We want to build a six-axis collaborative robot arm for contract packers and small machine shops. They run the cells themselves, beside people and mostly without fences, and they pay for their own repairs. It should carry 5 kg, gripper included, with the load's centre up to 50 mm in front of the tool face, anywhere out to 850 mm from the base axis. Every joint should do 180°/s and turn a full turn either way. Repeatability should be ±0.1 mm. Plan for 3,000 arms a year.

It stands on a bench and gets moved between jobs, so keep it under 21 kg. The shops have dust and splashes: IP54, and no cables outside the arm where they can snag. If power goes, the arm must stop and hold its load, and a fitter must be able to free a joint by hand with no power. A customer's own fitter should be able to change any joint on site with hand tools, from a short list of spares. It has to work within the limits of ISO/TS 15066; our cabinet does the safety software.

The cabinet exists already. It gives 48 V, 12 A lasting, and an RS-485 pair through an M23 hybrid lead. Typical draw should be about 200 W. The stand has four M8 threads on a 132 mm circle and two 8 mm pins on the same circle, halfway between bolts. The tool face is ISO 9409-1-50-4-M6. Beside it we need an eight-pin M8 connector with 12 or 24 V at 0.6 A, two digital inputs, two digital outputs and two analogue inputs.

---

**What 5 kg at 850 mm asks of each axis**

With the tool face at 850 mm and the load 50 mm beyond it, the shoulder carries 5 × 9.81 × 0.90 = 44 N m. The arm's own weight adds about 54 N m by estimate, so the shoulder needs 98 N m for as long as it holds the pose.

The base carries no weight torque on a bench, but it swings the load. That is 5 × 0.9² = 4.05 kg m², and reaching 180°/s in 0.25 s takes 4.05 × 12.6 = 51 N m before the arm's own mass.

At wrist 1 the load's centre can lie √(94.65² + 132.3²) = 163 mm from the axis. That makes 8.0 N m, plus about 1.4 N m for the last joint.

I set 100 N m lasting and 150 N m peak for the big axes, and 11 and 28 N m for the wrists.

**Two joint sizes, three of each**

One size throughout would give the shortest spares list. But a large joint weighs roughly 2.5 kg more than a small one. Three of them at the wrist would add about 3 × 2.5 × 9.81 × 0.8 = 59 N m at the shoulder, which it doesn't have.

A third, middle size would suit the elbow, where the load asks only 5 × 9.81 × 0.555 = 27 N m. It would also bring another casting, gear, motor and board to make and stock. I keep the large joint there and accept the weight.

Each joint is a T: the output at one end of the barrel, a port at its side, a cap at the other end. The links are 425 and 392.25 mm. With the tool pointing down, its centre reaches 425 + 392.25 + 94.65 = 912 mm along the arm.

Upper arm and forearm run side by side, not in a fork, because a fork would stop the elbow early. Even so, the wrist steps back towards the upper arm and meets it past about 165° of elbow.

**Gear and motor**

A planetary reducer with 3 arcminutes of play would let the tool move 0.8 mm at 0.9 m. That rules it out against ±0.1 mm, so each joint has a hollow strain wave unit of ratio 101 with crossed roller output bearing.

- **Large joints:** the gear takes 157 N m repeatedly. The motor gives 1.4 × 101 × 0.75 = 106 N m.
- **Small joints:** the gear takes 28 N m repeatedly. The motor gives 0.25 × 101 × 0.70 = 17.7 N m.

Full speed is 3,030 rpm at the motor. At 0.135 N m/A that makes 43 V, which leaves 5 V of the supply for losses. The motor shaft runs in two 6805 or 6802 bearings under a wave washer.

A 1,000-line disc on the large motors gives 404,000 counts a turn of the joint, or 0.014 mm at 0.9 m. An 18-bit magnetic reader gives the output angle within one turn at switch-on. Which turn a joint is in, the controller has to remember.

**Holding the load without power**

A plain spring-applied friction brake would need a magnet that pulls against its whole clamping force, about 118 N here. Instead a spring lifts a 6 mm pin between the four arms of a star wheel on the motor shaft. That spring pushes only about 0.5 N when the pin is up and 1.1 N when it is down, so a small solenoid frees it once the motor has taken the load off the pin. With the cap off a finger does the same, while someone holds the arm.

A rigid catch would shock the gear, so the star is clamped between linings and slips. The large one slips at 118 × 2 × 0.35 × 0.018 × 101 = 150 N m with friction at 0.35, and at 193 N m at 0.45. That holds 98 N m, and even with gear losses (193 / 0.75 = 257) it stays under the gear's momentary 284 N m.

The price is free travel. A quarter turn of the motor is 0.89° at the joint, or up to 14 mm at 0.9 m from the shoulder alone. That stays open: the star wheel needs more arms, or the buyer has to say whether such a drop will do.

**Tubes sized by stiffness**

The upper tube is 6061-T6, 86 mm across with a 3 mm wall. At its bored ends, 2.5 mm thick, even the 257 N m of a slipping brake gives only 19 MPa, or some 58 at a pin hole, against a yield of 276 MPa. Stiffness decides: under the payload this tube adds about 0.15 mm of sag at the tool, where a 60 × 3 tube would add three times that. The forearm is 75 × 2.5.

Both tubes are sawn, bored and bonded over 20 mm spigots, with a cross pin at each end. At 257 N m the upper bond sees about 2.5 MPa.

**Couplings that open from outside**

The seam between two joints is the fitter's main job. A 12 mm screw can't enter a gap of 4.5 mm, so the screws stand ready in one side and their heads pass through keyholes in the other. The joint twists home by 10° (12° on small joints) and a spanner tightens the heads through the gap. A radial M3 screw in a notch locks the twist.

Ten M4 screws of class 10.9 clamp with about 5.1 kN each. At a friction of only 0.1 they hold 10 × 5,100 × 0.1 × 0.05 = 255 N m, just short of the 257 N m that a slipping brake can bring. The radial screw in its notch takes the last 2 N m, which puts only 2 / 0.045 = 44 N on it. The upper tube's flanges leave their screw heads open, so they take plain screws.

**Wires through the middle**

A slip ring would allow endless turning, which nobody asked for, and would add contacts that wear. Fine-stranded PTFE wires run inside each motor shaft through a tube that turns with the output, and twist there, a full turn each way. The large tube has a 10 mm bore. It takes three AWG22 a pole, 4 A each, as far as the elbow, and the bus pair.

There are no hard stops, so the controller alone keeps the wires from being overwound. It can lose count of a joint turned by hand without power, so each joint still needs a turn counter that runs unpowered, or a stop.

**Housings, caps and seals**

At 9,000 a year of each size, the housings are gravity die cast in A356 and then machined. The port widens behind its threaded ring, so a steel core couldn't be withdrawn; sand cores can be shaken out. Pressure die casting would destroy them. The metal shell also carries off heat without a fan; how warm it gets at a lasting 98 N m has yet to be worked out.

The cap seam slants by 23°. It clears the port on one side and drops below the drive board on the other, where hands need to get in. The caps are moulded ABS on a foam gasket. A rubber band over a PTFE slide ring closes each turning seam.

Base, output and tool flanges are turned and milled aluminium. Star wheels and friction washers are blanked from hard strip. Gears, motors, bearings, seals, encoders and solenoids are bought.

**Building and repairing it**

Each joint is built and tested on the bench, and its brake's slip is measured before the board goes on. The arm then goes together from the base upward, and the caps go on last.

To change a joint, the fitter takes off the caps, unplugs the wires, and pulls back the band and takes out the slide ring. With the arm beyond the seam propped up, he loosens the coupling, removes the radial screw last and twists the joint off. Without that screw and the prop, the arm's own weight could turn the loosened heads to their keyholes and drop it. Wire loops behind the ports let two joints be held apart, so that the ties there can be cut. The tube inside a joint passes only bare contacts, so wires drawn through it have to come out of their plug housings first.

**Check against the brief**

- **5 kg at 850 mm, load 50 mm ahead:** met on paper at wrist 1, with 9.4 of 11 N m. To be tested at the shoulder: 98 of 100 N m is too thin to call met, as the arm's own 54 N m is an estimate, to be replaced by a sum of the pieces' weights before release. The output bearings' tilting load is still to be confirmed with the supplier. Missed close to the base: at the elbow's limit given below, wrist 1 stays 347 mm from the shoulder axis, so a tool pointing down on the bench comes no nearer than √((347 − 94.65)² + 109.15²) = 275 mm to the base axis.
- **180°/s:** to be tested at full load, because of the 5 V margin, once the losses of motor and leads at 9.8 A are worked out.
- **Full turn either way:** met by the joint modules, but missed by the arm at two axes. The elbow's links meet past about 165°, and on a bench the upper arm can't swing down past the shoulder. Wrist 1 makes a full turn only while the tool doesn't point towards the forearm. Before release, the cabinet's safety software must end the elbow's travel at 130° and the shoulder's at 80° from upright, either way, which leaves a hand the 100 mm of ISO 13854, except close to these two joints. The model below doesn't have these two limits yet and still lets both axes turn 360°. At 130° wrist 1 stands 392.25 × sin 50° = 300 mm from the upper arm's centre line. Less 43 mm of tube and at most 156 mm of wrist, 101 mm stay free. A gripper turned towards the upper arm takes from this gap and has to be judged in each cell. At 80° the elbow joint clears the bench by 89.2 + 425 × cos 80° − 59.3 = 104 mm. The reach doesn't suffer: with the tool face down on the bench at 850 mm, the shoulder leans only 68°. Folded flat, the wrist would stand only 425 − 392.25 = 33 mm above the shoulder axis, inside the base joint's cap, so I need the buyer's answer before release: will this shorter elbow travel do, and a shoulder that stops above the bench?
- **±0.1 mm:** to be tested.
- **Under 21 kg:** met, 18.4 kg.
- **IP54:** to be tested.
- **No outside cables:** met; only the supply lead leaves the base.
- **Stop and hold, free by hand:** holding torque met on paper, 150 against 98 N m at the shoulder and 33 × 2 × 0.35 × 0.00855 × 101 = 20 against 9.4 N m at wrist 1, with the free travel above still open. Stopping a moving arm is to be tested. Freeing by hand needs the cap off.
- **Joint change on site:** the layout allows it, with two joint modules and the elbow's own grommet to stock, but taking plugs apart to rewire a joint's tube is slow work. To be tested.
- **ISO/TS 15066:** to be tested. There are no torque sensors, so contact force is judged from motor current through the gear's friction. Close to the shoulder the upper arm still comes within 43 mm of the bench, and beside the elbow it stands only 121.35 − 43 − 37.5 = 41 mm sideways from the forearm, so the force on a hand has to be measured there too. When wrist 1 folds back, wrist 3's cap passes the forearm with only 94.65 − 37.5 − 55 = 2 mm between them, where ISO 13854 asks 25 mm for a finger. Wrist 3 has to move 23 mm out, or wrist 1 needs a travel limit that the buyer agrees to, and the force on a finger has to be measured there as well.
- **48 V, 12 A:** met for one large joint at rated torque and full speed (100 × 3.14 / 0.75 / 48 = 8.7 A). Two at once exceed it, so the controller must share the power.
- **About 200 W typical:** to be tested.
- **Stand, tool face, M23 and M8 connectors:** met as drawn, with four 8.5 mm holes and two 8 mm pin holes on 132 mm, four M6 on 50 mm, and eight M8 pins for 12 or 24 V at 0.6 A and six signals. The M23 plug's pin layout is still to be matched to the cabinet's lead.
- **3,000 a year:** the chosen processes suit it. Not costed.

design.py (build123d, millimetres) builds the pieces and their assembly, and ends with product, the parts list, where each made piece names the folder of its shop programs. Part 1 of 3:

FILE: design.py
"""Six-axis collaborative arm, 5 kg payload, 850 reach: three large and three small joint modules, two tubes, an elbow bend, base and tool flange."""
from functools import cache
from math import cos, radians, sin, sqrt, tan
from types import SimpleNamespace

from build123d import *


# Axes
SHOULDER_HEIGHT, SHOULDER_OFFSET = 89.2, 135.85
UPPER_ARM, FOREARM = 425, 392.25
WRIST_OFFSET, WRIST_STEP, TOOL_OFFSET = 109.15, 94.65, 82.3
RATIO, JOINT_SPEED, JOINT_RANGE = 101, 180, 360
TORQUE_CONSTANT = 0.135  # N m an amp in both motors: 43 V at full joint speed

# Threads and fits
PITCH = {2: 0.4, 2.5: 0.45, 3: 0.5, 4: 0.7, 6: 1}
CLEAR = {2: 2.2, 2.5: 2.7, 3: 3.4, 4: 4.5}
SLIP, PILOT_PLAY, BOND, LEAD_IN = 0.04, 0.08, 0.06, 0.4  # play of a spigot, of a coupling's pilot and of a bonded seat; chamfer

# Common to both joint sizes. A joint's z runs from its output to its cap, its x out of its side port.
SLANT = 23
GASKET, GASKET_GAP = 2, 1.3  # self-adhesive closed-cell foam, squeezed by a third
SCREW_SEAL_R, SCREW_SEAL, SCREW_SEAL_GROOVE = 1.95, 0.6, 0.45
CROTCH, BLEND = 0.3, 1.5  # the neck's blend ends this far beyond the barrel's radius, along z and along x
BEAD, BEAD_HIGH, WELL, WELL_FLOOR = 1.3, 2.5, 7, 2
CAP_RIB_WIDE, CAP_RIB_HIGH = 15, 1.1
BRIM, BRIM_RAMP = 2.5, (0.75, 0.96)  # the cap's bead reaches over the mouth; it runs out before the port screw, between these shares of the radius
REGISTER, REGISTER_DEEP, REGISTER_PLAY = 0.5, 3, 0.1  # the machined step round the mouth that carries the brim
BARE_RIM = 1.5  # the bright edge of a coupling flange, beside its band
FLANGE_RIM, PILOT, PILOT_SEAT, PILOT_NOTCH, PORT_SCREW_AT = 3.5, 4.2, 4.8, 3.05, 2.6
GEAR_LIP, TUBE_STOP, TUBE_PRESS, TUBE_PLAY, TUBE_EDGE = 1.5, 1, 0.04, 0.03, 0.25
BAND, BAND_GRIP, BAND_RIB, RIB_REACH, RIB_SQUEEZE, SLIDE_RING, SEAM_PLAY, RING_SLIT = 1.2, 0.8, 1.5, 1.1, 0.3, 1.5, 0.25, 1
CORE_DRAFT = 1
PLATE, PLATE_SCREW_ANGLES, LEAD_ANGLE, LEAD_NOTCH = 6, (80, 155, 205, 280), 22, 10
BOARD, BOARD_HOLE, COVER, TONGUE = 1.6, 3.2, 1.5, 4
LOW_POST, MID_POST, TOP_POST, TALL_POST, POST_STUD = 8, 15, 6, 18, 6
LOW_STUD = 5  # ends inside the rear plate, clear of the housing under it
STAR, STAR_ARMS, STAR_ARM, STAR_PLAY = 1.5, 4, 6, 0.65
WASHER, LINING, DISC_SPRINGS, SHIM, PRELOAD = 0.8, 0.5, 3, 0.5, 0.8
BRAKE_ANGLE, STROKE, PIN_D, PIN_LONG, PIN_HEAD_D, PIN_HEAD, PIN_HOLLOW_D, PIN_HOLLOW = 105, 2.5, 6, 7.5, 5.4, 2.5, 3.8, 5
PIN_INSET, PIN_VENT, RIDGE, RIDGE_WIDE = 2.2, 1.5, 1, 10
SOLENOID, SOLENOID_FOOT, SOLENOID_SCREWS, POLE, PLUNGER_D, PUSH_ROD_D = (11, 12, 16), 19, 15, 3, 5, 3
ROD_TIP_D, ROD_TIP, PULL_AMPS, HOLD_AMPS = 1.5, 3.5, 0.75, 0.25
SPRING_D, SPRING_WIRE, SPRING_FITTED, SPRING_FREE, SPRING_COILS = 3.5, 0.3, 5.5, 10, 10
HEAD_ANGLE, HEAD, HEAD_SCREWS, HEAD_HOLE = 258, (10, 20, 7), 14, 2.8
BRACKET, BRACKET_FOOT, PEG_D, PEG_LONG, PEG_HOLE, PEGS = 4, (5, 19), 1.5, 1.3, 1.6, 8
READER_ANGLE, READER, READER_GAP, MAGNET_GRIP, MAGNET_TRAVEL, TUBE_FLAT = 204, 2.5, 0.6, 4, 0.8, 0.2
HUB_DEEP, HUB_LIP, HUB_SCREW_AT, HUB_SCREW_ANGLE, DISC, MAGNET = 5.5, 1, 2.75, 160, 0.6, 3.5
SHAFT_FLAT, JOURNAL_FIT, TRACK_RELIEF, BUSH, BUSH_STOP, TIE_MOUNT = 0.6, 0.01, 0.04, 10, 0.4, (5, 9, 3.2)


def joint_size(**sizes):
    """A joint size, with the levels of its stack along z."""
    j = SimpleNamespace(**sizes)
    j.port = j.step - j.out
    j.nose = j.seam - j.out
    j.gear = j.flange - j.out
    j.seat = j.gear + j.gear_long
    j.floor = j.seat + j.ledge
    j.front = j.seat + j.seal_wide + j.lip
    j.rotor = j.front + j.bearing_wide + 2.5
    j.stator = j.rotor + 2
    j.rear = j.stator + j.stack + j.winding + 1
    j.sleeve = j.rear + j.spigot
    j.deck = j.sleeve + PLATE
    j.clutch = j.deck + 0.5
    j.star = j.clutch + WASHER + LINING
    j.spring = j.star + STAR + LINING + WASHER
    j.disc_high = j.disc_thick + j.dish
    j.clip = j.spring + DISC_SPRINGS * j.disc_high + SHIM
    j.pin = j.star - (STROKE - STAR) / 2 - PIN_LONG
    j.pin_floor = j.pin + PIN_HOLLOW - SPRING_FITTED
    j.pin_r, j.star_r = j.brake_r - PIN_INSET, j.brake_r - ROD_TIP_D / 2 - STAR_PLAY
    j.board = j.deck + LOW_POST
    j.parts = j.board + BOARD
    j.cover = j.parts + MID_POST
    j.generator = j.gear + 3.5
    j.shaft_nose, j.shaft_tail = j.gear + 0.5, j.board + 8
    j.magnet = j.cover - READER - READER_GAP - MAGNET
    j.tube_long = j.magnet + MAGNET_GRIP + j.out - TUBE_STOP
    j.cap = j.mouth + GASKET_GAP / cos(radians(SLANT))
    j.register_r = j.r - REGISTER
    j.amps, j.peak_amps = (round(torque / RATIO / j.efficiency / TORQUE_CONSTANT, 1) for torque in (j.rated, j.peak))
    j.head_r = j.disc_r - 3.4 + HEAD[0] / 2
    j.reader_r, j.reader_screws = j.magnet_r + 3, 2 * j.magnet_r + 1
    for ref, angle in (("J6", j.brake_plug), ("J7", READER_ANGLE), ("J8", HEAD_ANGLE)):
        j.plugs[ref] = (j.plug_r * cos(radians(angle)), j.plug_r * sin(radians(angle)), angle)
    j.coupling_angles = [360 / (j.couplings + 2) * k + side for side in (0, 180) for k in range(1, j.couplings // 2 + 1)]
    return j


LARGE = joint_size(
    name="Large", r=58, out=71.5, step=SHOULDER_OFFSET, seam=8, flat=24, mouth=35,
    cap_wall=2.5, skirt=52, skirt_r=57, skirt_tilt=12.5, top=63, crown_r=47, crown_tilt=5, crown_shift=6,
    post_r=50, posts={45: TALL_POST, 135: TOP_POST, 225: TOP_POST, 315: TALL_POST},
    screw=4, couplings=10, coupling_screw=12, coupling_r=50, port_screw=16,
    inner_r=54, port_r=45, pilot_r=42.5, relief_r=53, port_ring=9, port_thread=10.5, keyhole=9, twist=10,
    flange=7, flange_hub_r=44.5, ledge=13.5, web=6, hub_r=23, sleeve_r=46.5, rib=10,
    gear_size=25, gear_r=55, gear_long=34, gear_ring=22, gear_screws=12, gear_screw_r=51, gear_screw=30, race_r=44,
    spline_r=42.5, spline_wide=10, pitch_r=31.8, outputs=16, output_r=38.5, output_screw=25, generator_long=10.5,
    seal_r=16, seal_wide=4, lip=1.5, bearing="6805", journal_r=12.5, inner_ring_r=14.4, bearing_r=18.5, bearing_wide=7,
    stator_r=42.5, stack=13, winding=5.5, gap_r=31.5, stator_rim=2.2, rotor_r=15, collar_r=17,
    end_r=11, groove_r=10.5, clip_thick=1.2, clip_lug=4.2, shaft_bore_r=7, tube_r=6, tube_wall=1, tube_seal_r=9, tube_seal_wide=3, bundle=3.7,
    spigot=3, plate_r=53.3, plate_flat=46.5, plate_screw_r=49, plate_screw=12, board_r=53, board_hole=32, brake_r=32, star_hub_r=20.5,
    disc_hub_r=15, disc_r=20, magnet_r=14, cover_r=35, cover_flat=27, cover_hole_r=10,
    plugs={"J1": (40, 2.4, 270), "J2": (40, -8, 270), "J3": (38, -24.5, 90), "J4": (39, -18, 90), "J5": (39, 16.5, 0), "J9": (31.4, -13, 0)}, plug_r=39, brake_plug=78,
    free={"J1": 57, "J2": 57, "J3": 68, "J4": 47, "J5": 76, "J6": 17, "J7": 28, "J8": 28, "J9": 52, "tube": 127}, arch=28, motor_arch=28, phase_wire="AWG18",
    lining_r=20, lining_bore=32, disc_d=34.6, disc_bore=22.4, disc_thick=0.5, disc_free=1.2, dish=0.2, disc_newtons=118, shim_r=15, waves=5, wave_thick=0.4, wave_newtons=150,
    rated=100, peak=150, torque=1.4, efficiency=0.75, fuse=12)
SMALL = joint_size(
    name="Small", r=37.5, out=51.5, step=WRIST_STEP, seam=7.5, flat=13, mouth=23,
    cap_wall=2, skirt=42, skirt_r=35.8, skirt_tilt=4, top=55, crown_r=24, crown_tilt=0, crown_shift=0,
    post_r=29, posts={60: TOP_POST, 180: TOP_POST, 300: TOP_POST},
    screw=3, couplings=8, coupling_screw=10, coupling_r=31, port_screw=12,
    inner_r=34.3, port_r=27, pilot_r=25.2, relief_r=33.5, port_ring=7, port_thread=8.1, keyhole=7, twist=12,
    flange=6, flange_hub_r=27, ledge=10, web=4.5, hub_r=15.5, sleeve_r=28.5, rib=8,
    gear_size=14, gear_r=35, gear_long=23.5, gear_ring=14, gear_screws=8, gear_screw_r=32, gear_screw=20, race_r=27.5,
    spline_r=25, spline_wide=6, pitch_r=17.8, outputs=8, output_r=22, output_screw=16, generator_long=6.5,
    seal_r=10.5, seal_wide=3, lip=1, bearing="6802", journal_r=7.5, inner_ring_r=8.95, bearing_r=12, bearing_wide=5,
    stator_r=25, stack=8, winding=4, gap_r=17.5, stator_rim=1.6, rotor_r=9, collar_r=10.5,
    end_r=7, groove_r=6.7, clip_thick=1, clip_lug=3.5, shaft_bore_r=4.5, tube_r=3.5, tube_wall=0.75, tube_seal_r=5.5, tube_seal_wide=2, bundle=2.1,
    spigot=2, plate_r=33.5, plate_flat=28.5, plate_screw_r=30, plate_screw=12, board_r=33.2, board_hole=17, brake_r=21, star_hub_r=14,
    disc_hub_r=10, disc_r=14, magnet_r=10, cover_r=22, cover_flat=16.5, cover_hole_r=6.5,
    plugs={"J1": (23, 4.6, 0), "J2": (23, -4.1, 0), "J3": (21.5, -17.3, 90), "J4": (23, -11.5, 90), "J5": (21.5, 14.6, 0)}, plug_r=28.5, brake_plug=148,
    free={"J1": 38, "J2": 42, "J3": 44, "J4": 41, "J5": 57, "J6": 20, "J7": 22, "J8": 23, "tube": 98}, arch=16, motor_arch=17, phase_wire="AWG26",
    lining_r=10, lining_bore=14.2, disc_d=23.7, disc_bore=14.3, disc_thick=0.3, disc_free=0.75, dish=0.15, disc_newtons=33, shim_r=10, waves=4, wave_thick=0.3, wave_newtons=60,
    rated=11, peak=28, torque=0.25, efficiency=0.7, fuse=2.5)
FEED_WIRES, WRIST_BUNDLE, WRIST_FUSE, TOOL_FUSE = 3, 2.4, 3, 0.75

# Base flange
BASE_R, BASE_RIM, BASE_TOP_R, BASE_TOP = 74.5, 11, 71, 14.5
BASE_HIGH = SHOULDER_HEIGHT - LARGE.out
BASE_BOLT_R, BASE_BOLT, BASE_PAD, BASE_PAD_WIDE, BASE_PAD_FROM, BASE_PAD_CORNER = 66, 8.5, 10, 28, 58.5, 4.5
BASE_FLOOR, BASE_LEDGE, BASE_LEDGE_R, BASE_PIN, BASE_PIN_DEEP = 2, 4, 32, 8, 7
BASE_SCREW_ANGLE, BASE_SCREW_SPOT, BASE_SCREW_SEAT = 120, 8, -0.2
INLET_ANGLE, INLET_FACE, INLET_HOLE, INLET_SPOT, ARM_CABLE, PIGTAIL = 135, 70, 10, 16, 8, 80
INLET_Z = BASE_LEDGE + ARM_CABLE / 2
ARM_PLUG_D, ARM_PLUG_LONG, ARM_PLUG_THREAD = 28, 76, 23  # M23 x 1 hybrid plug
CLAMP_R, CLAMP_WIDE, CLAMP_THICK, CLAMP_SCREWS, JACKET, EARTH_ANGLE, SCREEN_ANGLE, EARTH_LUG = 36, 8, 1.2, 17, 16, 205, 178, 0.8

# Tubes and elbow bend
UPPER_R, FORE_R = 43, 37.5
UPPER_WALL, FORE_WALL, TUBE_SKIM, LAP, SPIGOT_WALL = 3, 2.5, 0.5, 20, 3.5
CROSS_PIN, CROSS_PIN_LONG, CROSS_PIN_AT = 3, 6, 6  # clocks each bonded end of a tube, and backs the bond up
TUBE_FLANGE, TUBE_COLLAR, TUBE_COLLAR_R, HEAD_SINK, HEAD_SEAT = 5, 7, 45, 2, 8
END_RING = SMALL.seam + 2.5
END_RING_BORE_R = 22
ELBOW_RISE, ELBOW_MOUTH_R, ELBOW_LAND, ELBOW_FULL = 67, 39, 6, 0.56
ELBOW_WALL = 4
FOREARM_OFFSET = WRIST_OFFSET - WRIST_STEP
ELBOW_REACH = LARGE.port - FOREARM_OFFSET
UPPER_TUBE = UPPER_ARM - 2 * (LARGE.port + TUBE_COLLAR)
FORE_TUBE = FOREARM - ELBOW_RISE - SMALL.port - END_RING
UPPER_SPIGOT_R = UPPER_R - UPPER_WALL + TUBE_SKIM - BOND
FORE_SPIGOT_R = FORE_R - FORE_WALL + TUBE_SKIM - BOND
UPPER_BORE_R, FORE_BORE_R = UPPER_SPIGOT_R + BOND - SPIGOT_WALL, FORE_SPIGOT_R + BOND - SPIGOT_WALL
CAST_STOCK = 1.2

# Tool flange: its face is ISO 9409-1-50-4-M6
TOOL_RING = 6.5
TOOL_LONG = TOOL_OFFSET - SMALL.out - TOOL_RING
TOOL_BOSS_R, TOOL_BOSS, TOOL_RECESS_R, TOOL_BOLT_R, TOOL_THREAD, TOOL_PIN, TOOL_EDGE = 31.5, 6.5, 15.75, 25, 8, 6, 2.5
SOCKET_AT, SOCKET_FACE, SOCKET_THREAD, SOCKET_PITCH, SOCKET_DEEP, SOCKET_SPOT = 7.5, 37, 8, 0.5, 7, 12
TOOL_ROOM_R, TOOL_ROOM, TOOL_RELIEF_R, TOOL_RELIEF, TOOL_SPIGOT = 25, 12, 17, 1.5, 1.5
TOOL_SCREW_R, TOOL_SCREW_ANGLES, TOOL_SCREW_SINK, TOOL_SCREW_DEEP = 32, (54, 90, 126, 234, 270, 306), 3.3, 6
TOOL_BOARD_R, TOOL_BOARD_SCREW_R, TOOL_BOARD_THREAD = 24, 20.5, 5.2
TOOL_LEDGE_R, TOOL_LAND_R, TOOL_LAND_BLEND = 22, 3, 3.5
TOOL_PINS = (("AI2", "white"), ("AI3", "brown"), ("DI1", "green"), ("DI0", "yellow"), ("+24V", "grey"), ("DO1", "pink"), ("DO0", "blue"), ("GND", "red"))

UP = (Align.CENTER, Align.CENTER, Align.MIN)
DOWN = (Align.CENTER, Align.CENTER, Align.MAX)
OUTWARD = (Align.MIN, Align.CENTER)
ROUND = (1, sqrt(0.5), 1)  # weights of a quarter circle
QUARTER = ((1, 0), (1, 1), (0, 1))


# ---------------------------------------------------------------- shared features

def polar(r, angle, z=0):
    return r * cos(radians(angle)), r * sin(radians(angle)), z


def around(r, angles, z=0):
    return [Rot(0, 0, a) * Pos(r, 0, z) for a in angles]


def evenly(count):
    return [360 / count * (k + 0.5) for k in range(count)]


def pair(apart, z=0):
    return [Pos(0, way * apart / 2, z) for way in (-1, 1)]


def broken(corners):
    """A half section (r, z); a third number breaks that corner."""
    points = []
    for k, (r, z, *edge) in enumerate(corners):
        for other in (corners[k - 1], corners[(k + 1) % len(corners)]) if edge else ():
            way = Vector(other[0] - r, other[1] - z).normalized() * edge[0]
            points.append((r + way.X, z + way.Y))
        if not edge:
            points.append((r, z))
    return points


def half_section(corners):
    with BuildSketch(Plane.XZ) as sketch:
        Polygon(*broken(corners), align=None)
    return sketch.sketch


def ring_section(inner, outer, high, z=0):
    return [(inner, z), (outer, z), (outer, z + high), (inner, z + high)]


def turned(corners):
    with BuildPart() as piece:
        revolve(half_section(corners))
    return piece.part


def drill_depth(depth, pitch):
    return depth + 1.5 * pitch + 0.1


def tapped(d, depth, pitch=None):
    pitch = pitch or PITCH[d]
    Cylinder(d / 2, depth, align=DOWN, mode=Mode.SUBTRACT)
    Cylinder((d - pitch) / 2, drill_depth(depth, pitch), align=DOWN, mode=Mode.SUBTRACT)


def slope(z, angle):
    return Plane((0, 0, z), x_dir=(cos(radians(angle)), 0, sin(radians(angle))), z_dir=(-sin(radians(angle)), 0, cos(radians(angle))))


def oval(r, z, angle, shift=0):
    """A slanted section that is round seen along z: its centre and half axes."""
    rise = tan(radians(angle))
    return Vector(shift, 0, z + shift * rise), Vector(r, 0, r * rise), Vector(0, r, 0)


def sculpted(*spans):
    """A smooth solid over ovals. A span of two is straight, of three a round shoulder, of four a bend."""
    quarters = lambda o: [[o[0] + o[1] * (a * c) + o[2] * (b * s) for c, s in QUARTER] for a in (1, -1) for b in (1, -1)]
    faces = [Face(Wire([Edge.make_bezier(*q, weights=list(ROUND)) for q in quarters(end)])) for end in (spans[0][0], spans[-1][-1])]
    for span in spans:
        weights = [[w * v for v in ROUND] for w in (ROUND if len(span) == 3 else [1] * len(span))]
        faces += [Face.make_bezier_surface(list(net), weights) for net in zip(*map(quarters, span))]
    return Solid(Shell(faces))


def port_screw_place(j, seat=CROTCH / 2):
    return Pos(j.r + seat, 0, -PORT_SCREW_AT) * Rot(0, 90, 0)


def cut_port(j, frame, seat=CROTCH / 2):
    """The face that takes an output flange: pilot seat, ring of threads, and the radial screw that clocks and locks the bayonet."""
    with Locations(frame):
        Cylinder(j.port_r, PILOT_SEAT, align=DOWN, mode=Mode.SUBTRACT)
        Cone(j.port_r, j.port_r + LEAD_IN, LEAD_IN, align=DOWN, mode=Mode.SUBTRACT)
    with Locations(*[frame * place for place in around(j.coupling_r, j.coupling_angles)]):
        tapped(j.screw, j.port_thread)
    with Locations(frame * port_screw_place(j, seat)):
        Hole(1.5, j.port_screw)


def cut_pilot_notch(j):
    with Locations((j.port_r, 0, PILOT_NOTCH / 2 - PORT_SCREW_AT)):
        Box(20, PILOT_NOTCH, PILOT, align=DOWN, mode=Mode.SUBTRACT)


def keyholes(j):
    with BuildSketch() as sketch:
        for a in j.coupling_angles:
            SlotArc(Edge.make_circle(j.coupling_r, start_angle=a, end_angle=a + j.twist), CLEAR[j.screw])
        with Locations(*around(j.coupling_r, [a + j.twist for a in j.coupling_angles])):
            Circle(j.keyhole / 2)
    return sketch.sketch


# ---------------------------------------------------------------- joint housing, cap and seals

def port_frame(j):
    return Plane((j.port, 0, 0), x_dir=(0, 0, 1), z_dir=(1, 0, 0)).location


@cache
def tee(r, nose, port, flat):
    """Barrel and side port of one diameter, joined by four blends and two flats."""
    reach, neck = r + CROTCH, r + BLEND
    with BuildPart() as barrel:
        with Locations((0, 0, nose)):
            Cylinder(r, 3 * r, align=UP, rotation=(0, 0, 180))
        with BuildSketch(Plane.XZ):
            Polygon((0, -flat), (2 * r, flat - 2 * reach), (2 * r, 2 * reach - flat), (0, flat), align=None)
        extrude(amount=2 * r, both=True, mode=Mode.SUBTRACT)
    land = Solid.make_cylinder(r, port - neck, Plane.YZ.offset(neck))
    faces = [*barrel.faces().filter_by(GeomType.CYLINDER), *barrel.faces().filter_by(Axis.Z), *land.faces().sort_by(Axis.X)[1:]]
    for y in (r, -r):
        sides = []
        for way in (1, -1):
            net = [[(neck, y * c, way * r * s), (r * s, y * c, way * r * s), (r * s, y * c, way * (flat + (reach - flat) * s))] for c, s in QUARTER]
            faces.append(Face.make_bezier_surface(net, [[w] * 3 for w in ROUND]))
            sides.append(Edge.make_bezier(*net[0]))
        faces.append(Face(Wire([*sides, Edge.make_line((0, y, -flat), (0, y, flat))])))
    return Solid(Shell(faces))


def housing_skin(j, stock=0):
    return tee(j.r, j.nose - stock, j.port + stock, j.flat).split(slope(j.mouth + stock, SLANT), Keep.BOTTOM)


def draft(high):
    return high * tan(radians(CORE_DRAFT))


def housing_room(j):
    """What the motor side's sand core leaves free behind the gear: round the motor sleeve, and out through the port."""
    with BuildPart() as room:
        with BuildSketch(Plane.YZ):
            Circle(j.relief_r)
        extrude(amount=j.port - j.port_ring)
        split(bisect_by=Plane.XY.offset(j.floor))
        with Locations((0, 0, j.floor)):
            Cylinder(j.inner_r, 2 * j.r, align=UP, rotation=(0, 0, 180))
        with BuildSketch(Plane.YZ):
            Circle(j.port_r - CAST_STOCK)
        extrude(amount=j.port + 2 * CAST_STOCK)
        revolve(half_section([(0, j.nose), (j.r, j.nose), (j.r, j.floor), (j.sleeve_r + draft(j.sleeve - j.floor), j.floor, 1.5), (j.sleeve_r, j.sleeve), (0, j.sleeve)]), mode=Mode.SUBTRACT)
        with BuildSketch(*[Plane.YZ.rotated((0, 0, angle)) for angle in PLATE_SCREW_ANGLES]):  # ribs
            with Locations((0, (j.floor + j.sleeve) / 2)):
                Trapezoid(j.rib + 2 * draft(j.sleeve - j.floor), j.sleeve - j.floor, 90 - CORE_DRAFT)
        extrude(amount=j.r, mode=Mode.SUBTRACT)
    return room.part


def winding_pocket(j):
    """As cast, from the top of the bearing's hub to the stator's shoulder."""
    hub, web, pocket_r = j.front + j.bearing_wide - 1, j.seat + j.web, j.stator_r - j.stator_rim
    return [(j.hub_r, hub), (j.hub_r + draft(hub - web), web, 1.5), (pocket_r - draft(j.stator - web), web, 1.5), (pocket_r, j.stator)]


def housing_bore(j):
    """Gear seat, seal seat, bearing seat, room for the windings and stator seat."""
    hub, lip_r, seat_r = j.front + j.bearing_wide - 1, j.seal_r - 1, j.stator_r + BOND / 2
    return [(0, j.nose), (j.gear_r + LEAD_IN, j.nose), (j.gear_r, j.nose + LEAD_IN), (j.gear_r, j.seat), (j.seal_r, j.seat, LEAD_IN),
            (j.seal_r, j.front - j.lip), (lip_r, j.front - j.lip), (lip_r, j.front), (j.bearing_r, j.front), (j.bearing_r, hub, LEAD_IN),
            *winding_pocket(j), (seat_r, j.stator), (seat_r, j.sleeve - LEAD_IN), (seat_r + LEAD_IN, j.sleeve), (0, j.sleeve)]


def gear_thread(j):
    return j.gear_screw - j.gear_ring + 1.6 * PITCH[j.screw]


def plate_thread(j):
    return j.plate_screw - PLATE + 1.6 * PITCH[j.screw]


def brim_line(j, deep):
    """Corners (x, z) of an edge that runs so deep under the mouth, and rises before the port."""
    start, end = (share * j.r + deep - BRIM for share in BRIM_RAMP)
    levels = ((-3 * j.r, j.mouth), (start, j.mouth), (end, j.cap + BRIM), (3 * j.r, j.cap + BRIM))
    return [(x, z - deep + x * tan(radians(SLANT))) for x, z in levels]


def under_brim(j, deep):
    line = brim_line(j, deep)
    with BuildPart() as block:
        with BuildSketch(Plane.XZ):
            Polygon((line[0][0], -2 * j.r), (line[-1][0], -2 * j.r), *line[::-1], align=None)
        extrude(amount=3 * j.r, both=True)
    return block.part


def make_housing(j):
    with BuildPart() as register:
        revolve(half_section(ring_section(j.register_r, j.r + 1, 2 * j.r)))
        add(under_brim(j, REGISTER_DEEP), mode=Mode.SUBTRACT)
    with BuildPart() as housing:
        add(housing_skin(j))
        add(register.part, mode=Mode.SUBTRACT)
        add(housing_room(j), mode=Mode.SUBTRACT)
        revolve(half_section(housing_bore(j)), mode=Mode.SUBTRACT)
        with Locations(*[place * Rot(180, 0, 0) for place in around(j.gear_screw_r, evenly(j.gear_screws), j.seat)]):
            tapped(j.screw, gear_thread(j))
        with Locations(*around(j.plate_screw_r, PLATE_SCREW_ANGLES, j.sleeve)):
            tapped(j.screw, plate_thread(j))
        cut_port(j, port_frame(j))
    return housing.part


def cap_dome(j, wall):
    """The cap's outside (wall 0), or the room in it; both with the hollows of the screws."""
    z, edge, bore_r = j.cap, j.mouth - BRIM, j.register_r + REGISTER_PLAY / 2
    skirt, crown = oval(j.skirt_r - wall, j.skirt, j.skirt_tilt), oval(j.crown_r - wall / 2, j.top - wall, j.crown_tilt, j.crown_shift)
    shoulder = [skirt, oval(j.skirt_r - wall - 0.6, j.top - wall, j.crown_tilt), crown]
    bead, foot = oval(j.r + BEAD - 0.1, z + BEAD_HIGH - 1, SLANT), oval(j.r, z + BEAD_HIGH, SLANT)
    rim = [[oval(j.r + BEAD, edge, SLANT), bead], [bead, oval(j.r + BEAD - 0.2, z + BEAD_HIGH, SLANT), foot], [foot, skirt]]
    with BuildPart() as dome:
        add(sculpted(*([[oval(j.register_r - wall, z, SLANT), skirt]] if wall else rim), shoulder))
        if wall:  # the brim's bore, with its lead-in: a knock on the cap goes through it into the housing
            throat = oval(bore_r + draft(z - edge - 2 * LEAD_IN), edge + 2 * LEAD_IN, SLANT)
            add(sculpted([oval(bore_r + LEAD_IN, edge, SLANT), throat], [throat, oval(bore_r, z, SLANT)]))
        if j is SMALL:  # a low rib down the long side
            with BuildPart():
                for level, r, less in ((0, j.r + 0.2 - wall / 2, 0), (j.skirt - wall, j.skirt_r, 2)):
                    with BuildSketch(Plane.XY.offset(level)):
                        with Locations((wall - r - CAP_RIB_HIGH, 0)):
                            RectangleRounded(12, CAP_RIB_WIDE - less - 2 * wall, 4.5 - wall, align=OUTWARD)
                loft()
                split(bisect_by=slope(z + (0 if wall else 1), SLANT))
        for angle, post in j.posts.items():
            with BuildSketch(Plane.XY.offset(j.cover + COVER + post + (0 if wall else WELL_FLOOR))):
                with Locations(*around(j.post_r + 8, [angle])):
                    SlotCenterToCenter(16, WELL + 2 * wall)
            extrude(amount=25, taper=-3, mode=Mode.SUBTRACT)
    return dome.part


def cap_holes(j):
    with BuildPart() as holes:
        with Locations(*[polar(j.post_r, angle, j.cover + COVER + post) for angle, post in j.posts.items()]):
            Cylinder(CLEAR[3] / 2, WELL_FLOOR, align=UP)
    return holes.part


def make_cap(j):
    with BuildPart() as cap:
        add(cap_dome(j, 0))
        add(cap_dome(j, j.cap_wall), mode=Mode.SUBTRACT)
        add(under_brim(j, BRIM), mode=Mode.SUBTRACT)
        add(cap_holes(j), mode=Mode.SUBTRACT)
    return cap.part


def make_gasket(j):
    lean = GASKET * tan(radians(SLANT))  # it stands back by this on the low side, where the brim passes it
    with BuildPart() as gasket:
        with BuildSketch():
            with Locations((lean / 2, 0)):
                Ellipse(j.register_r / cos(radians(SLANT)) - lean / 2, j.register_r)
            Ellipse(j.inner_r / cos(radians(SLANT)), j.inner_r, mode=Mode.SUBTRACT)
        extrude(amount=GASKET)
    return gasket.part


def band_section(j):
    """It grips the flange. Its rib is squeezed under the slide ring, and presses that onto the housing's nose."""
    grip_r, top = j.r - BAND - BAND_GRIP, j.seam - SEAM_PLAY
    rib_r, under, over = grip_r - RIB_REACH, FLANGE_RIM - RIB_SQUEEZE / 2, FLANGE_RIM + BAND_RIB + RIB_SQUEEZE / 2
    return [(grip_r, BARE_RIM), (j.r, BARE_RIM), (j.r, top), (grip_r, top), (grip_r, over), (rib_r, over), (rib_r, under, 0.6), (grip_r, under)]


def make_seam_band(j):
    return turned(band_section(j))


def slide_ring_section(j):
    return ring_section(j.r - BAND - SLIDE_RING, j.r - BAND, j.seam - FLANGE_RIM - BAND_RIB)


def make_slide_ring(j):
    with BuildPart() as ring:
        revolve(half_section(slide_ring_section(j)))
        with Locations((j.r, 0)):
            Box(10, RING_SLIT, j.seam, align=UP, mode=Mode.SUBTRACT)  # opens to go round the tightened coupling; the band draws it shut
    return ring.part


# ---------------------------------------------------------------- made pieces inside a joint

def pilot_section(j, bore_r):
    return [(bore_r, -PILOT), (j.port_r - PILOT_PLAY / 2, -PILOT, LEAD_IN), (j.port_r - PILOT_PLAY / 2, 0)]


def rim_section(j):
    return [(j.r, 0, LEAD_IN), (j.r, BARE_RIM), (j.r - BAND, BARE_RIM), (j.r - BAND, FLANGE_RIM), (j.flange_hub_r, FLANGE_RIM)]


def output_flange_section(j):
    exit_r, seat_r, lip = j.tube_r - j.tube_wall, j.tube_r, j.flange + GEAR_LIP
    return [(exit_r, 0), (j.pilot_r, 0), *pilot_section(j, j.pilot_r), *rim_section(j),
            (j.flange_hub_r, lip), (j.spline_r, lip, LEAD_IN), (j.spline_r, j.flange), (seat_r, j.flange, LEAD_IN), (seat_r, TUBE_STOP), (exit_r, TUBE_STOP)]


def make_output_flange(j):
    with BuildPart() as flange:
        revolve(half_section(output_flange_section(j)))
        extrude(keyholes(j), FLANGE_RIM, dir=(0, 0, 1), mode=Mode.SUBTRACT)
        with Locations(*around(j.output_r, evenly(j.outputs))):
            Hole(CLEAR[j.screw] / 2)
        cut_pilot_notch(j)
    return flange.part


def shaft_grooves(j):
    """Where the two circlip grooves begin, from the shaft's nose, and their width (DIN 471)."""
    wide = j.clip_thick + 0.1
    return [j.generator - wide - j.shaft_nose, j.clip - 0.1 - j.shaft_nose], wide


def motor_shaft_section(j):
    """The seal's track lies under the bearing's bore, so the front bearing slips over it."""
    end_r, step_r, seat_r = j.end_r - SLIP / 2, j.inner_ring_r - 0.3, j.rotor_r - BOND / 2
    journal_r, track_r, bore_r = j.journal_r + JOURNAL_FIT / 2, j.journal_r - TRACK_RELIEF / 2, j.shaft_bore_r - BUSH_STOP
    shoulder, abut, bush, seal = j.generator + j.generator_long, j.front + j.bearing_wide, j.shaft_tail - BUSH, j.shaft_nose + j.tube_seal_wide
    corners = [(j.tube_seal_r, j.shaft_nose, 0.2), (end_r, j.shaft_nose, LEAD_IN), (end_r, shoulder), (track_r - 0.2, shoulder), (track_r, shoulder + 0.7), (track_r, j.front),
               (journal_r, j.front), (journal_r, abut), (step_r, abut), (step_r, abut + 0.7), (j.collar_r, abut + 0.7), (j.collar_r, j.rotor), (seat_r, j.rotor), (seat_r, j.rear - 1),
               (step_r, j.rear), (journal_r, j.rear), (journal_r, j.clutch, 0.2), (end_r, j.clutch), (end_r, j.shaft_tail, LEAD_IN), (j.shaft_bore_r, j.shaft_tail, 0.3),
               (j.shaft_bore_r, bush), (bore_r, bush), (bore_r, seal), (j.tube_seal_r, seal)]
    return [(r, z - j.shaft_nose, *edge) for r, z, *edge in corners]


def make_motor_shaft(j):
    grooves, wide = shaft_grooves(j)
    with BuildPart() as shaft:
        revolve(half_section(motor_shaft_section(j)))
        for z in grooves:
            revolve(half_section(ring_section(j.groove_r, j.collar_r, wide, z)), mode=Mode.SUBTRACT)
        for start, end in ((j.shaft_nose, j.generator + j.generator_long), (j.clutch, j.shaft_tail)):  # flats for the wave generator, and for friction washers and encoder hub
            with BuildSketch(Plane.XY.offset(start - j.shaft_nose)):
                with Locations((j.end_r - SHAFT_FLAT, 0)):
                    Rectangle(5, 2 * j.end_r, align=OUTWARD)
            extrude(amount=end - start, mode=Mode.SUBTRACT)
    return shaft.part


def cable_tube_section(j):
    """Ground: its foot is pressed into the output flange, the rest runs in seal and bush."""
    bore_r, foot_r, run_r, foot = j.tube_r - j.tube_wall, j.tube_r + TUBE_PRESS / 2, j.tube_r - TUBE_PLAY / 2, j.flange - TUBE_STOP
    return [(bore_r, 0, TUBE_EDGE), (foot_r, 0, TUBE_EDGE), (foot_r, foot), (run_r, foot), (run_r, j.tube_long, TUBE_EDGE), (bore_r, j.tube_long, TUBE_EDGE)]


def make_cable_tube(j):
    with BuildPart() as tube:
        revolve(half_section(cable_tube_section(j)))
        with BuildSketch(Plane.XY.offset(j.tube_long)):  # flat for the magnet ring's set screw
            with Locations((j.tube_r - TUBE_FLAT, 0)):
                Rectangle(1, 2 * j.tube_r, align=OUTWARD)
        extrude(amount=-MAGNET_GRIP - MAGNET_TRAVEL, mode=Mode.SUBTRACT)
    return tube.part


def rear_plate_section(j):
    """A low ridge under the star wheel's arms lengthens the brake pin's guide."""
    hole_r, deep, spigot_r = j.seal_r - 0.8, j.bearing_wide + PRELOAD - j.spigot, j.stator_r + (BOND - SLIP) / 2
    ridge_r, top = j.pin_r - RIDGE_WIDE / 2, PLATE + RIDGE
    return [(j.bearing_r, -j.spigot, LEAD_IN), (spigot_r, -j.spigot, LEAD_IN), (spigot_r, 0), (j.plate_r, 0), (j.plate_r, PLATE, LEAD_IN),
            (ridge_r + RIDGE_WIDE, PLATE), (ridge_r + RIDGE_WIDE, top), (ridge_r, top), (ridge_r, PLATE), (hole_r, PLATE), (hole_r, deep), (j.bearing_r, deep)]


def lead_r(j):
    return (j.stator_r - j.stator_rim + j.gap_r + 1.3) / 2


def make_rear_plate(j):
    with BuildPart() as plate:
        revolve(half_section(rear_plate_section(j)))
        with BuildSketch():  # ways for the wires from the port and for the motor's leads
            with Locations((j.plate_flat, 0)):
                Rectangle(j.r, 2 * j.r, align=OUTWARD)
            with Locations(*around(lead_r(j) + 11, [LEAD_ANGLE])):
                SlotCenterToCenter(20, LEAD_NOTCH)
        extrude(amount=PLATE + RIDGE, both=True, mode=Mode.SUBTRACT)
        with Locations(*around(j.plate_screw_r, PLATE_SCREW_ANGLES)):
            Hole(CLEAR[j.screw] / 2)
        with Locations(*around(j.post_r, j.posts)):
            Hole(1.5)
        with Locations(pin_place(j, j.pin_floor - j.sleeve)):  # guides the brake pin over its whole stroke; vented
            Cylinder(PIN_D / 2, 2 * PLATE, align=UP, mode=Mode.SUBTRACT)
            Hole(PIN_VENT / 2)
    return plate.part


def make_star_wheel(j):
    """Its arms reach past the middle of the brake pin, and so meet it with their straight flanks."""
    with BuildPart() as star:
        with BuildSketch() as outline:
            Circle(j.star_hub_r)
            with PolarLocations(0, STAR_ARMS):
                Rectangle(j.brake_r, STAR_ARM, align=OUTWARD)
            Circle(j.star_r, mode=Mode.INTERSECT)
            fillet(outline.vertices().sort_by_distance((0, 0, 0))[:2 * STAR_ARMS], 3)
            fillet([v for v in outline.edges().filter_by(GeomType.LINE).vertices() if Vector(v).length > j.star_r - 0.1], STAR / 2)
            Circle(j.end_r + 0.05, mode=Mode.SUBTRACT)
        extrude(amount=STAR)
    return star.part


def make_friction_washer(j):
    """Keyed on the shaft's flat; it carries a lining, on which alone the star slips."""
    with BuildPart() as washer:
        with BuildSketch():
            Circle(max(j.disc_d / 2, j.lining_r) + 0.2)
            with BuildSketch(mode=Mode.SUBTRACT):
                Circle(j.end_r + 0.05)
                with Locations((j.end_r - SHAFT_FLAT + 0.05, 0)):
                    Rectangle(5, 2 * j.end_r, align=OUTWARD, mode=Mode.SUBTRACT)
        extrude(amount=WASHER)
    return washer.part


def brake_pin_section():
    """Its spring lifts the head between the star's arms; pushed down, it lets them pass over. The head is thinner than the guide, so a dent in it cannot jam."""
    r, hollow_r, head_r, neck = (PIN_D - SLIP) / 2, PIN_HOLLOW_D / 2, PIN_HEAD_D / 2, PIN_LONG - PIN_HEAD
    return [(0, PIN_HOLLOW), (hollow_r, PIN_HOLLOW, 0.15), (hollow_r, 0), (r, 0, LEAD_IN), (r, neck - 0.3), (head_r, neck + 0.2), (head_r, PIN_LONG, 0.2), (0, PIN_LONG)]


def make_brake_pin():
    return turned(brake_pin_section())


def make_brake_spring():
    return turned(ring_section(SPRING_D / 2 - SPRING_WIRE, SPRING_D / 2, SPRING_FITTED))


def encoder_hub_section(j):
    pilot_r, top, lip_r = j.end_r + 1 - BOND / 2, HUB_DEEP + HUB_LIP, j.tube_r + 0.6
    return [(j.end_r, 0, LEAD_IN), (j.disc_hub_r, 0), (j.disc_hub_r, HUB_DEEP), (pilot_r, HUB_DEEP), (pilot_r, top), (lip_r, top), (lip_r, HUB_DEEP), (j.end_r, HUB_DEEP)]


def hub_screw_place(j):
    return Pos(j.end_r - SHAFT_FLAT + 3, 0, HUB_SCREW_AT) * Rot(0, 90, 0)


def make_encoder_hub(j):
    with BuildPart() as hub:
        revolve(half_section(encoder_hub_section(j)))
        with Locations(hub_screw_place(j)):
            Hole(1.5, 5)
    return hub.part


def bracket_casting():
    with BuildPart() as casting:
        with BuildSketch():
            RectangleRounded(*BRACKET_FOOT, 1)
        extrude(amount=BRACKET, taper=1.5)
        with Locations(*pair(PEGS)):
            Cone(PEG_D / 2 - 0.1, PEG_D / 2, PEG_LONG, align=DOWN)
    return casting.part


BRACKET_THREADS = [Pos(0, 0, BRACKET), *pair(HEAD_SCREWS, BRACKET)]


def make_encoder_bracket():
    """Two pegs locate it in the drive board, and a screw from below holds it; the outer threads take the read head."""
    with BuildPart() as bracket:
        add(bracket_casting())
        with Locations(*BRACKET_THREADS):
            Hole(1)
    return bracket.part


def tongue_root(j):
    return -j.bundle / 2 - 0.1 - 2 * COVER


def cover_outline(j, tongue_end):
    with BuildSketch() as outline:
        Circle(j.cover_r)
        for r, angle in ((j.cover_flat, 0), (j.brake_r - SOLENOID[0] / 2 - 1.5, BRAKE_ANGLE), (j.head_r - 3, HEAD_ANGLE), (j.reader_r + 6, READER_ANGLE)):
            with Locations(*around(r, [angle])):  # flats that leave plugs, solenoid and encoder head in reach
                Rectangle(j.r, 2 * j.r, align=OUTWARD, mode=Mode.SUBTRACT)
        with Locations(*around(j.post_r / 2, j.posts)):
            SlotCenterToCenter(j.post_r - 1, 8.4)
        with BuildSketch(mode=Mode.SUBTRACT):  # wire exit
            Circle(j.cover_hole_r)
            with Locations(*around(-tongue_end, [180])):
                Rectangle(j.cover_r, TONGUE, align=OUTWARD, mode=Mode.SUBTRACT)
        with Locations(*around(j.post_r, j.posts)):
            Circle(BOARD_HOLE / 2, mode=Mode.SUBTRACT)
        with Locations(*[reader_place(j, 0) * p for p in pair(j.reader_screws)]):
            Circle(CLEAR[2] / 2, mode=Mode.SUBTRACT)
    return outline.sketch


def make_cover_plate(j):
    with BuildPart() as plate:
        extrude(cover_outline(j, tongue_root(j)), COVER, dir=(0, 0, 1))
        with BuildSketch(Plane.YZ.offset(tongue_root(j))):  # the tongue for the cable tie is bent up
            Rectangle(TONGUE, COVER, align=(Align.CENTER, Align.MIN))
        revolve(axis=Axis((tongue_root(j), 0, 2 * COVER), (0, -1, 0)), revolution_arc=90)
        extrude(plate.faces().sort_by(Axis.Z)[-1], TONGUE)
    return plate.part


def mount_place(j):
    return Pos(j.plate_flat, (j.plugs["J2"][1] + j.plugs["J4"][1]) / 2, j.sleeve + PLATE / 2) * Rot(0, 90, 0)


def brake_place(j, z):
    return around(j.brake_r, [BRAKE_ANGLE], z)[0]


def pin_place(j, z):
    return around(j.pin_r, [BRAKE_ANGLE], z)[0]


def head_place(j, z):
    return around(j.head_r, [HEAD_ANGLE], z)[0]


def reader_place(j, z):
    return around(0, [READER_ANGLE], z)[0]


def drive_board_holes(j):
    """Place and diameter: shaft and the solenoid's rod, the screw holes, and the holes for the encoder bracket's pegs."""
    small = [head_place(j, 0), *[brake_place(j, 0) * p for p in pair(SOLENOID_SCREWS)]]
    return [(Pos(), j.board_hole), (brake_place(j, 0), PLUNGER_D + 1), *[(p, BOARD_HOLE) for p in around(j.post_r, j.posts)], *[(p, CLEAR[2]) for p in small],
            *[(head_place(j, 0) * p, PEG_HOLE) for p in pair(PEGS)]]


def make_drive_board(j):
    with BuildPart() as board:
        with BuildSketch():
            Circle(j.board_r)
            with Locations((j.plate_flat, 0)):
                Rectangle(j.r, 2 * j.r, align=OUTWARD, mode=Mode.SUBTRACT)
            for place, d in drive_board_holes(j):
                with Locations(place):
                    Circle(d / 2, mode=Mode.SUBTRACT)
        extrude(amount=BOARD)
    return board.part


# ---------------------------------------------------------------- base, tubes, elbow and tool flange

BASE_PORT = Pos(0, 0, BASE_HIGH) * Rot(0, 0, BASE_SCREW_ANGLE)
INLET = Rot(0, 0, INLET_ANGLE) * Pos(INLET_FACE, 0, INLET_Z) * Rot(0, 90, 0)
CLAMP, EARTH, SCREEN = around(CLAMP_R, [INLET_ANGLE, EARTH_ANGLE, SCREEN_ANGLE], BASE_LEDGE)
ARM_PLUG = Rot(0, 0, INLET_ANGLE) * Pos(INLET_FACE + PIGTAIL, 0, ARM_PLUG_D / 2) * Rot(0, 90, 0)
ELBOW_PORT = Plane((0, 0, 0), x_dir=(0, 0, -1), z_dir=(-1, 0, 0)).location
TOOL_PORT = Rot(180, 0, 0)
SOCKET = Pos(SOCKET_FACE, 0, SOCKET_AT) * Rot(0, 90, 0)


def base_section():
    return [(0, 0), (BASE_R, 0, LEAD_IN), (BASE_R, BASE_RIM), (BASE_TOP_R, BASE_TOP), (LARGE.r, BASE_TOP), (LARGE.r, BASE_HIGH),
            (LARGE.port_r, BASE_HIGH, LEAD_IN), (LARGE.port_r, BASE_LEDGE), (BASE_LEDGE_R, BASE_LEDGE, LEAD_IN), (BASE_LEDGE_R, BASE_FLOOR), (0, BASE_FLOOR)]


def make_base():
    ramp = BASE_TOP - BASE_PAD
    with BuildPart() as pad:  # the seat of one mounting bolt, with sloping sides
        with BuildSketch(Plane.XY.offset(BASE_PAD)):
            with Locations((BASE_PAD_FROM, 0)):
                RectangleRounded(30, BASE_PAD_WIDE, BASE_PAD_CORNER, align=OUTWARD)
        extrude(amount=ramp)
        with BuildSketch(Plane.YZ.offset(BASE_PAD_FROM + ramp)):
            Polygon((-BASE_PAD_WIDE / 2, BASE_PAD), (BASE_PAD_WIDE / 2, BASE_PAD), (BASE_PAD_WIDE / 2 + ramp, BASE_TOP), (-BASE_PAD_WIDE / 2 - ramp, BASE_TOP), align=None)
        extrude(amount=20)
        with Locations(*[Pos(BASE_PAD_FROM + ramp, 0) * p for p in pair(BASE_PAD_WIDE, BASE_PAD)]):
            Cone(0, ramp, ramp, align=UP)
    with BuildPart() as base:
        revolve(half_section(base_section()))
        with PolarLocations(0, 4):
            add(pad.part, mode=Mode.SUBTRACT)
        with PolarLocations(BASE_BOLT_R, 4):
            Hole(BASE_BOLT / 2)
        with PolarLocations(BASE_BOLT_R, 2, 45):  # locating pins of the stand
            Cylinder(BASE_PIN / 2, BASE_PIN_DEEP, align=UP, mode=Mode.SUBTRACT)
        cut_port(LARGE, BASE_PORT, BASE_SCREW_SEAT)
        with Locations(BASE_PORT * port_screw_place(LARGE, BASE_SCREW_SEAT)):  # way to the radial screw
            Cylinder(BASE_SCREW_SPOT / 2, BASE_R - LARGE.r + 1, align=UP, mode=Mode.SUBTRACT)
        with Locations(INLET):
            Box(2 * BASE_HIGH, INLET_SPOT, 10, align=UP, mode=Mode.SUBTRACT)
            Cylinder(INLET_HOLE / 2, INLET_FACE - LARGE.port_r + 1, align=DOWN, mode=Mode.SUBTRACT)
        with Locations(EARTH, SCREEN, *[CLAMP * p for p in pair(CLAMP_SCREWS)]):
            Cylinder(1.5, BASE_LEDGE, align=DOWN, mode=Mode.SUBTRACT)
    return base.part


def cross_pin_place(r, z, angle=0):
    return Rot(0, 0, angle) * Pos(r, 0, z) * Rot(0, 90, 0)


UPPER_TUBE_PINS = [cross_pin_place(UPPER_R, z) for z in (CROSS_PIN_AT, UPPER_TUBE - CROSS_PIN_AT)]
FORE_TUBE_PINS = [cross_pin_place(FORE_R, z, 180) for z in (CROSS_PIN_AT, FORE_TUBE - CROSS_PIN_AT)]
TUBE_FLANGE_PIN = cross_pin_place(UPPER_R, TUBE_COLLAR + CROSS_PIN_AT)
ELBOW_PIN = Pos(ELBOW_REACH, 0, ELBOW_RISE) * FORE_TUBE_PINS[0]

END_RING_PIN = cross_pin_place(FORE_R, END_RING + CROSS_PIN_AT, 180)


def cut_cross_pins(*places):
    with Locations(*places):
        Hole(CROSS_PIN / 2, CROSS_PIN_LONG + 1)


def tube_section(r, wall, long):
    seat_r, deep = r - wall + TUBE_SKIM, LAP + 1
    return [(seat_r, 0, LEAD_IN), (r, 0), (r, long), (seat_r, long, LEAD_IN), (seat_r, long - deep), (r - wall, long - deep - 1), (r - wall, deep + 1), (seat_r, deep)]


def make_upper_tube():
    with BuildPart() as tube:
        revolve(half_section(tube_section(UPPER_R, UPPER_WALL, UPPER_TUBE)))
        cut_cross_pins(*UPPER_TUBE_PINS)
    return tube.part


def make_forearm_tube():
    with BuildPart() as tube:
        revolve(half_section(tube_section(FORE_R, FORE_WALL, FORE_TUBE)))
        cut_cross_pins(*FORE_TUBE_PINS)
    return tube.part


def tube_flange_section():
    bore_r, top = UPPER_BORE_R, TUBE_COLLAR + LAP
    return [*pilot_section(LARGE, bore_r), (LARGE.r, 0), (LARGE.r, TUBE_FLANGE, 1), (TUBE_COLLAR_R, TUBE_FLANGE), (TUBE_COLLAR_R, TUBE_COLLAR, 1),
            (UPPER_SPIGOT_R, TUBE_COLLAR), (UPPER_SPIGOT_R, top, 1), (bore_r, top, LEAD_IN)]


def make_tube_flange():
    with BuildPart() as flange:
        revolve(half_section(tube_flange_section()))
        with Locations(*around(LARGE.coupling_r, LARGE.coupling_angles, TUBE_FLANGE)):
            CounterBoreHole(CLEAR[LARGE.screw] / 2, HEAD_SEAT / 2, HEAD_SINK)
        cut_pilot_notch(LARGE)
        cut_cross_pins(TUBE_FLANGE_PIN)
    return flange.part


def elbow_bend(start_r, start_x, end_r, end_z, lead, tail):
    """A reducing quarter bend from the x axis to the forearm's axis, with a straight at each end."""
    flat = lambda x: (Vector(x, 0, 0), Vector(0, 0, start_r), Vector(0, start_r, 0))
    level = lambda z: (Vector(ELBOW_REACH, 0, z), Vector(-end_r, 0, 0), Vector(0, end_r, 0))
    a, b = flat(start_x), level(end_z)
    out = (a[0] + Vector(ELBOW_FULL * (ELBOW_REACH - start_x), 0, 0), a[1] + b[1] * ELBOW_FULL, a[2])
    down = (b[0] - Vector(0, 0, ELBOW_FULL * end_z), b[1] + a[1] * ELBOW_FULL, b[2])
    return sculpted([flat(start_x - lead), a], [a, out, down, b], [b, level(end_z + tail)])


def elbow_skin(stock=0):
    with BuildPart() as skin:
        add(elbow_bend(LARGE.r, ELBOW_LAND, ELBOW_MOUTH_R, ELBOW_RISE - 2, ELBOW_LAND + stock, 2 + stock))
        with Locations((ELBOW_REACH, 0, ELBOW_RISE + stock)):
            Cylinder(FORE_SPIGOT_R + stock, LAP, align=UP)
    return skin.part


def elbow_room():
    with BuildPart() as room:
        add(elbow_bend(LARGE.r - ELBOW_WALL, LARGE.port_ring + 0.5, FORE_BORE_R, ELBOW_RISE - 2, 0.5, LAP + 2 + 2 * CAST_STOCK))
        with BuildSketch(Plane.YZ.offset(-2 * CAST_STOCK)):
            Circle(LARGE.port_r - CAST_STOCK)
        extrude(amount=LARGE.port_ring + 2 * CAST_STOCK + 1)
    return room.part


def make_elbow():
    with BuildPart() as elbow:
        add(elbow_skin())
        chamfer(elbow.faces().sort_by(Axis.Z)[-1].edges(), 1)
        add(elbow_room(), mode=Mode.SUBTRACT)
        cut_port(LARGE, ELBOW_PORT, 0)
        cut_cross_pins(ELBOW_PIN)
    return elbow.part


def forearm_ring_section():
    j, top, bore_r = SMALL, END_RING + LAP, FORE_BORE_R
    return [*pilot_section(j, END_RING_BORE_R), *rim_section(j), (j.flange_hub_r, j.seam), (j.r, j.seam), (j.r, END_RING),
            (FORE_SPIGOT_R, END_RING), (FORE_SPIGOT_R, top, 1), (bore_r, top, LEAD_IN), (bore_r, END_RING + 3), (END_RING_BORE_R, END_RING + 3, 1)]


def make_forearm_ring():
    with BuildPart() as ring:
        revolve(half_section(forearm_ring_section()))
        extrude(keyholes(SMALL), FLANGE_RIM, dir=(0, 0, 1), mode=Mode.SUBTRACT)
        cut_pilot_notch(SMALL)
        cut_cross_pins(END_RING_PIN)
    return ring.part


def tool_ring_section():
    return [(SMALL.port_r, 0, LEAD_IN), (SMALL.r, 0), (SMALL.r, TOOL_RING, 0.3), (SMALL.port_r, TOOL_RING, LEAD_IN)]


def make_tool_ring():
    with BuildPart() as ring:
        revolve(half_section(tool_ring_section()))
        cut_port(SMALL, TOOL_PORT, 0)
        with Locations(*[TOOL_PORT * p for p in around(TOOL_SCREW_R, TOOL_SCREW_ANGLES)]):
            CounterBoreHole(CLEAR[3] / 2, 3, TOOL_SCREW_SINK)
    return ring.part


def tool_flange_section():
    spigot_r, body, relief = SMALL.port_r - SLIP / 2, TOOL_LONG - TOOL_BOSS, TOOL_ROOM + TOOL_RELIEF
    return [(0, relief), (TOOL_RELIEF_R, relief), (TOOL_RELIEF_R, TOOL_ROOM), (TOOL_ROOM_R, TOOL_ROOM), (TOOL_ROOM_R, -TOOL_SPIGOT), (spigot_r, -TOOL_SPIGOT, LEAD_IN), (spigot_r, 0),
            (SMALL.r, 0, 0.3), (SMALL.r, body, TOOL_EDGE), (TOOL_BOSS_R, body), (TOOL_BOSS_R, TOOL_LONG, 0.5), (TOOL_RECESS_R, TOOL_LONG, 0.5), (TOOL_RECESS_R, body), (0, body)]


def tool_board_relief():
    """The tool board rests on its bare rim and on a land round each screw; its vias and underside tracks lie over this hollow."""
    with BuildSketch(Plane.XY.offset(TOOL_ROOM)) as relief:
        Circle(TOOL_LEDGE_R)
        with Locations(*pair(2 * TOOL_BOARD_SCREW_R)):
            Circle(TOOL_LAND_R, mode=Mode.SUBTRACT)
        fillet([v for v in relief.vertices() if abs(v.Y) > TOOL_BOARD_SCREW_R + 0.1], TOOL_LAND_BLEND)
    return relief.sketch


def make_tool_flange():
    with BuildPart() as flange:
        revolve(half_section(tool_flange_section()))
        extrude(tool_board_relief(), TOOL_RELIEF, dir=(0, 0, 1), mode=Mode.SUBTRACT)
        with Locations(*around(TOOL_BOLT_R, evenly(4), TOOL_LONG)):
            tapped(6, TOOL_THREAD)
        with Locations((TOOL_BOLT_R, 0, TOOL_LONG)):
            Hole(TOOL_PIN / 2, TOOL_BOSS)
        with Locations(*[TOOL_PORT * p for p in around(TOOL_SCREW_R, TOOL_SCREW_ANGLES)]):
            tapped(3, TOOL_SCREW_DEEP)
        with Locations(*[TOOL_PORT * p for p in around(SMALL.coupling_r, SMALL.coupling_angles)]):  # clears the tips of the coupling screws
            Hole(CLEAR[3] / 2, TOOL_RELIEF)
        with Locations(*[TOOL_PORT * p for p in pair(2 * TOOL_BOARD_SCREW_R, -TOOL_ROOM)]):
            tapped(2.5, TOOL_BOARD_THREAD)
        with Locations(SOCKET):
            Cylinder(SOCKET_SPOT / 2, 2, align=UP, mode=Mode.SUBTRACT)
            Cylinder(SOCKET_THREAD / 2, SOCKET_DEEP, align=DOWN, mode=Mode.SUBTRACT)
            Cylinder((SOCKET_THREAD - SOCKET_PITCH) / 2, SOCKET_FACE - TOOL_ROOM_R + 1, align=DOWN, mode=Mode.SUBTRACT)
    return flange.part


def make_tool_board():
    with BuildPart() as board:
        Cylinder(TOOL_BOARD_R, BOARD, align=UP)
        with Locations(*pair(2 * TOOL_BOARD_SCREW_R)):
            Hole(CLEAR[2.5] / 2)
    return board.part


# ---------------------------------------------------------------- bought units

def make_circular_spline(j):
    with BuildPart() as spline:
        revolve(half_section([(j.pitch_r + 0.5, 0), (j.spline_r, 0, LEAD_IN), (j.spline_r, j.spline_wide), (j.pitch_r + 0.5, j.spline_wide)]))
        with Locations(*around(j.output_r, evenly(j.outputs))):
            Hole(CLEAR[j.screw] / 2)
    return spline.part


def output_thread(j):
    return j.output_screw - j.flange - j.spline_wide + 2


def make_roller_inner_ring(j):
    with BuildPart() as ring:
        revolve(half_section(ring_section(j.pitch_r + 1.2, j.race_r, j.gear_long - j.spline_wide - 3.5, j.spline_wide)))
        with Locations(*around(j.output_r, evenly(j.outputs), j.spline_wide)):
            Cylinder(j.screw / 2, output_thread(j), align=UP, mode=Mode.SUBTRACT)
    return ring.part


def make_roller_outer_ring(j):
    with BuildPart() as ring:
        revolve(half_section(ring_section(j.race_r + 0.2, j.gear_r - 0.01, j.gear_ring - 2.5, j.gear_long - j.gear_ring)))
        with Locations(*around(j.gear_screw_r, evenly(j.gear_screws))):
            Hole(CLEAR[j.screw] / 2)
    return ring.part


def make_flexspline(j):
    back, cup_r = j.gear_long, j.pitch_r - 0.5
    with BuildPart() as hat:
        revolve(half_section([(cup_r, 0.8), (j.pitch_r + 0.3, 0.8), (j.pitch_r + 0.3, j.spline_wide), (j.pitch_r, j.spline_wide + 1), (j.pitch_r, back - 1.5), (j.race_r + 0.2, back - 1.5),
                              (j.race_r + 0.2, back - 2.5), (j.gear_r - 0.2, back - 2.5), (j.gear_r - 0.2, back), (j.race_r + 0.2, back), (j.race_r + 0.2, back - 1), (cup_r, back - 1)]))
        with Locations(*around(j.gear_screw_r, evenly(j.gear_screws))):
            Hole(CLEAR[j.screw] / 2)
    return hat.part


def make_wave_generator(j):
    r, front, back, hub_r = j.pitch_r - 0.7, j.gear + 1 - j.generator, j.gear + j.spline_wide + 0.5 - j.generator, j.end_r + 4.5
    with BuildPart() as cam:
        revolve(half_section([(0, 0), (hub_r + 0.5, 0), (hub_r + 0.5, front), (r - 3.5, front), (r - 3.5, front + 1), (r - 1, front + 1), (r - 1, front), (r, front), (r, back),
                              (hub_r, back), (hub_r, j.generator_long), (0, j.generator_long)]))
        with BuildSketch():
            Circle(j.end_r)
            with Locations((j.end_r - SHAFT_FLAT + 0.02, 0)):
                Rectangle(5, 2 * j.end_r, align=OUTWARD, mode=Mode.SUBTRACT)
        extrude(amount=j.generator_long, mode=Mode.SUBTRACT)
        with Locations((0, 0, j.generator_long)):
            Cone(j.end_r, j.end_r + 0.15, 0.15, align=DOWN, mode=Mode.SUBTRACT)
    return cam.part
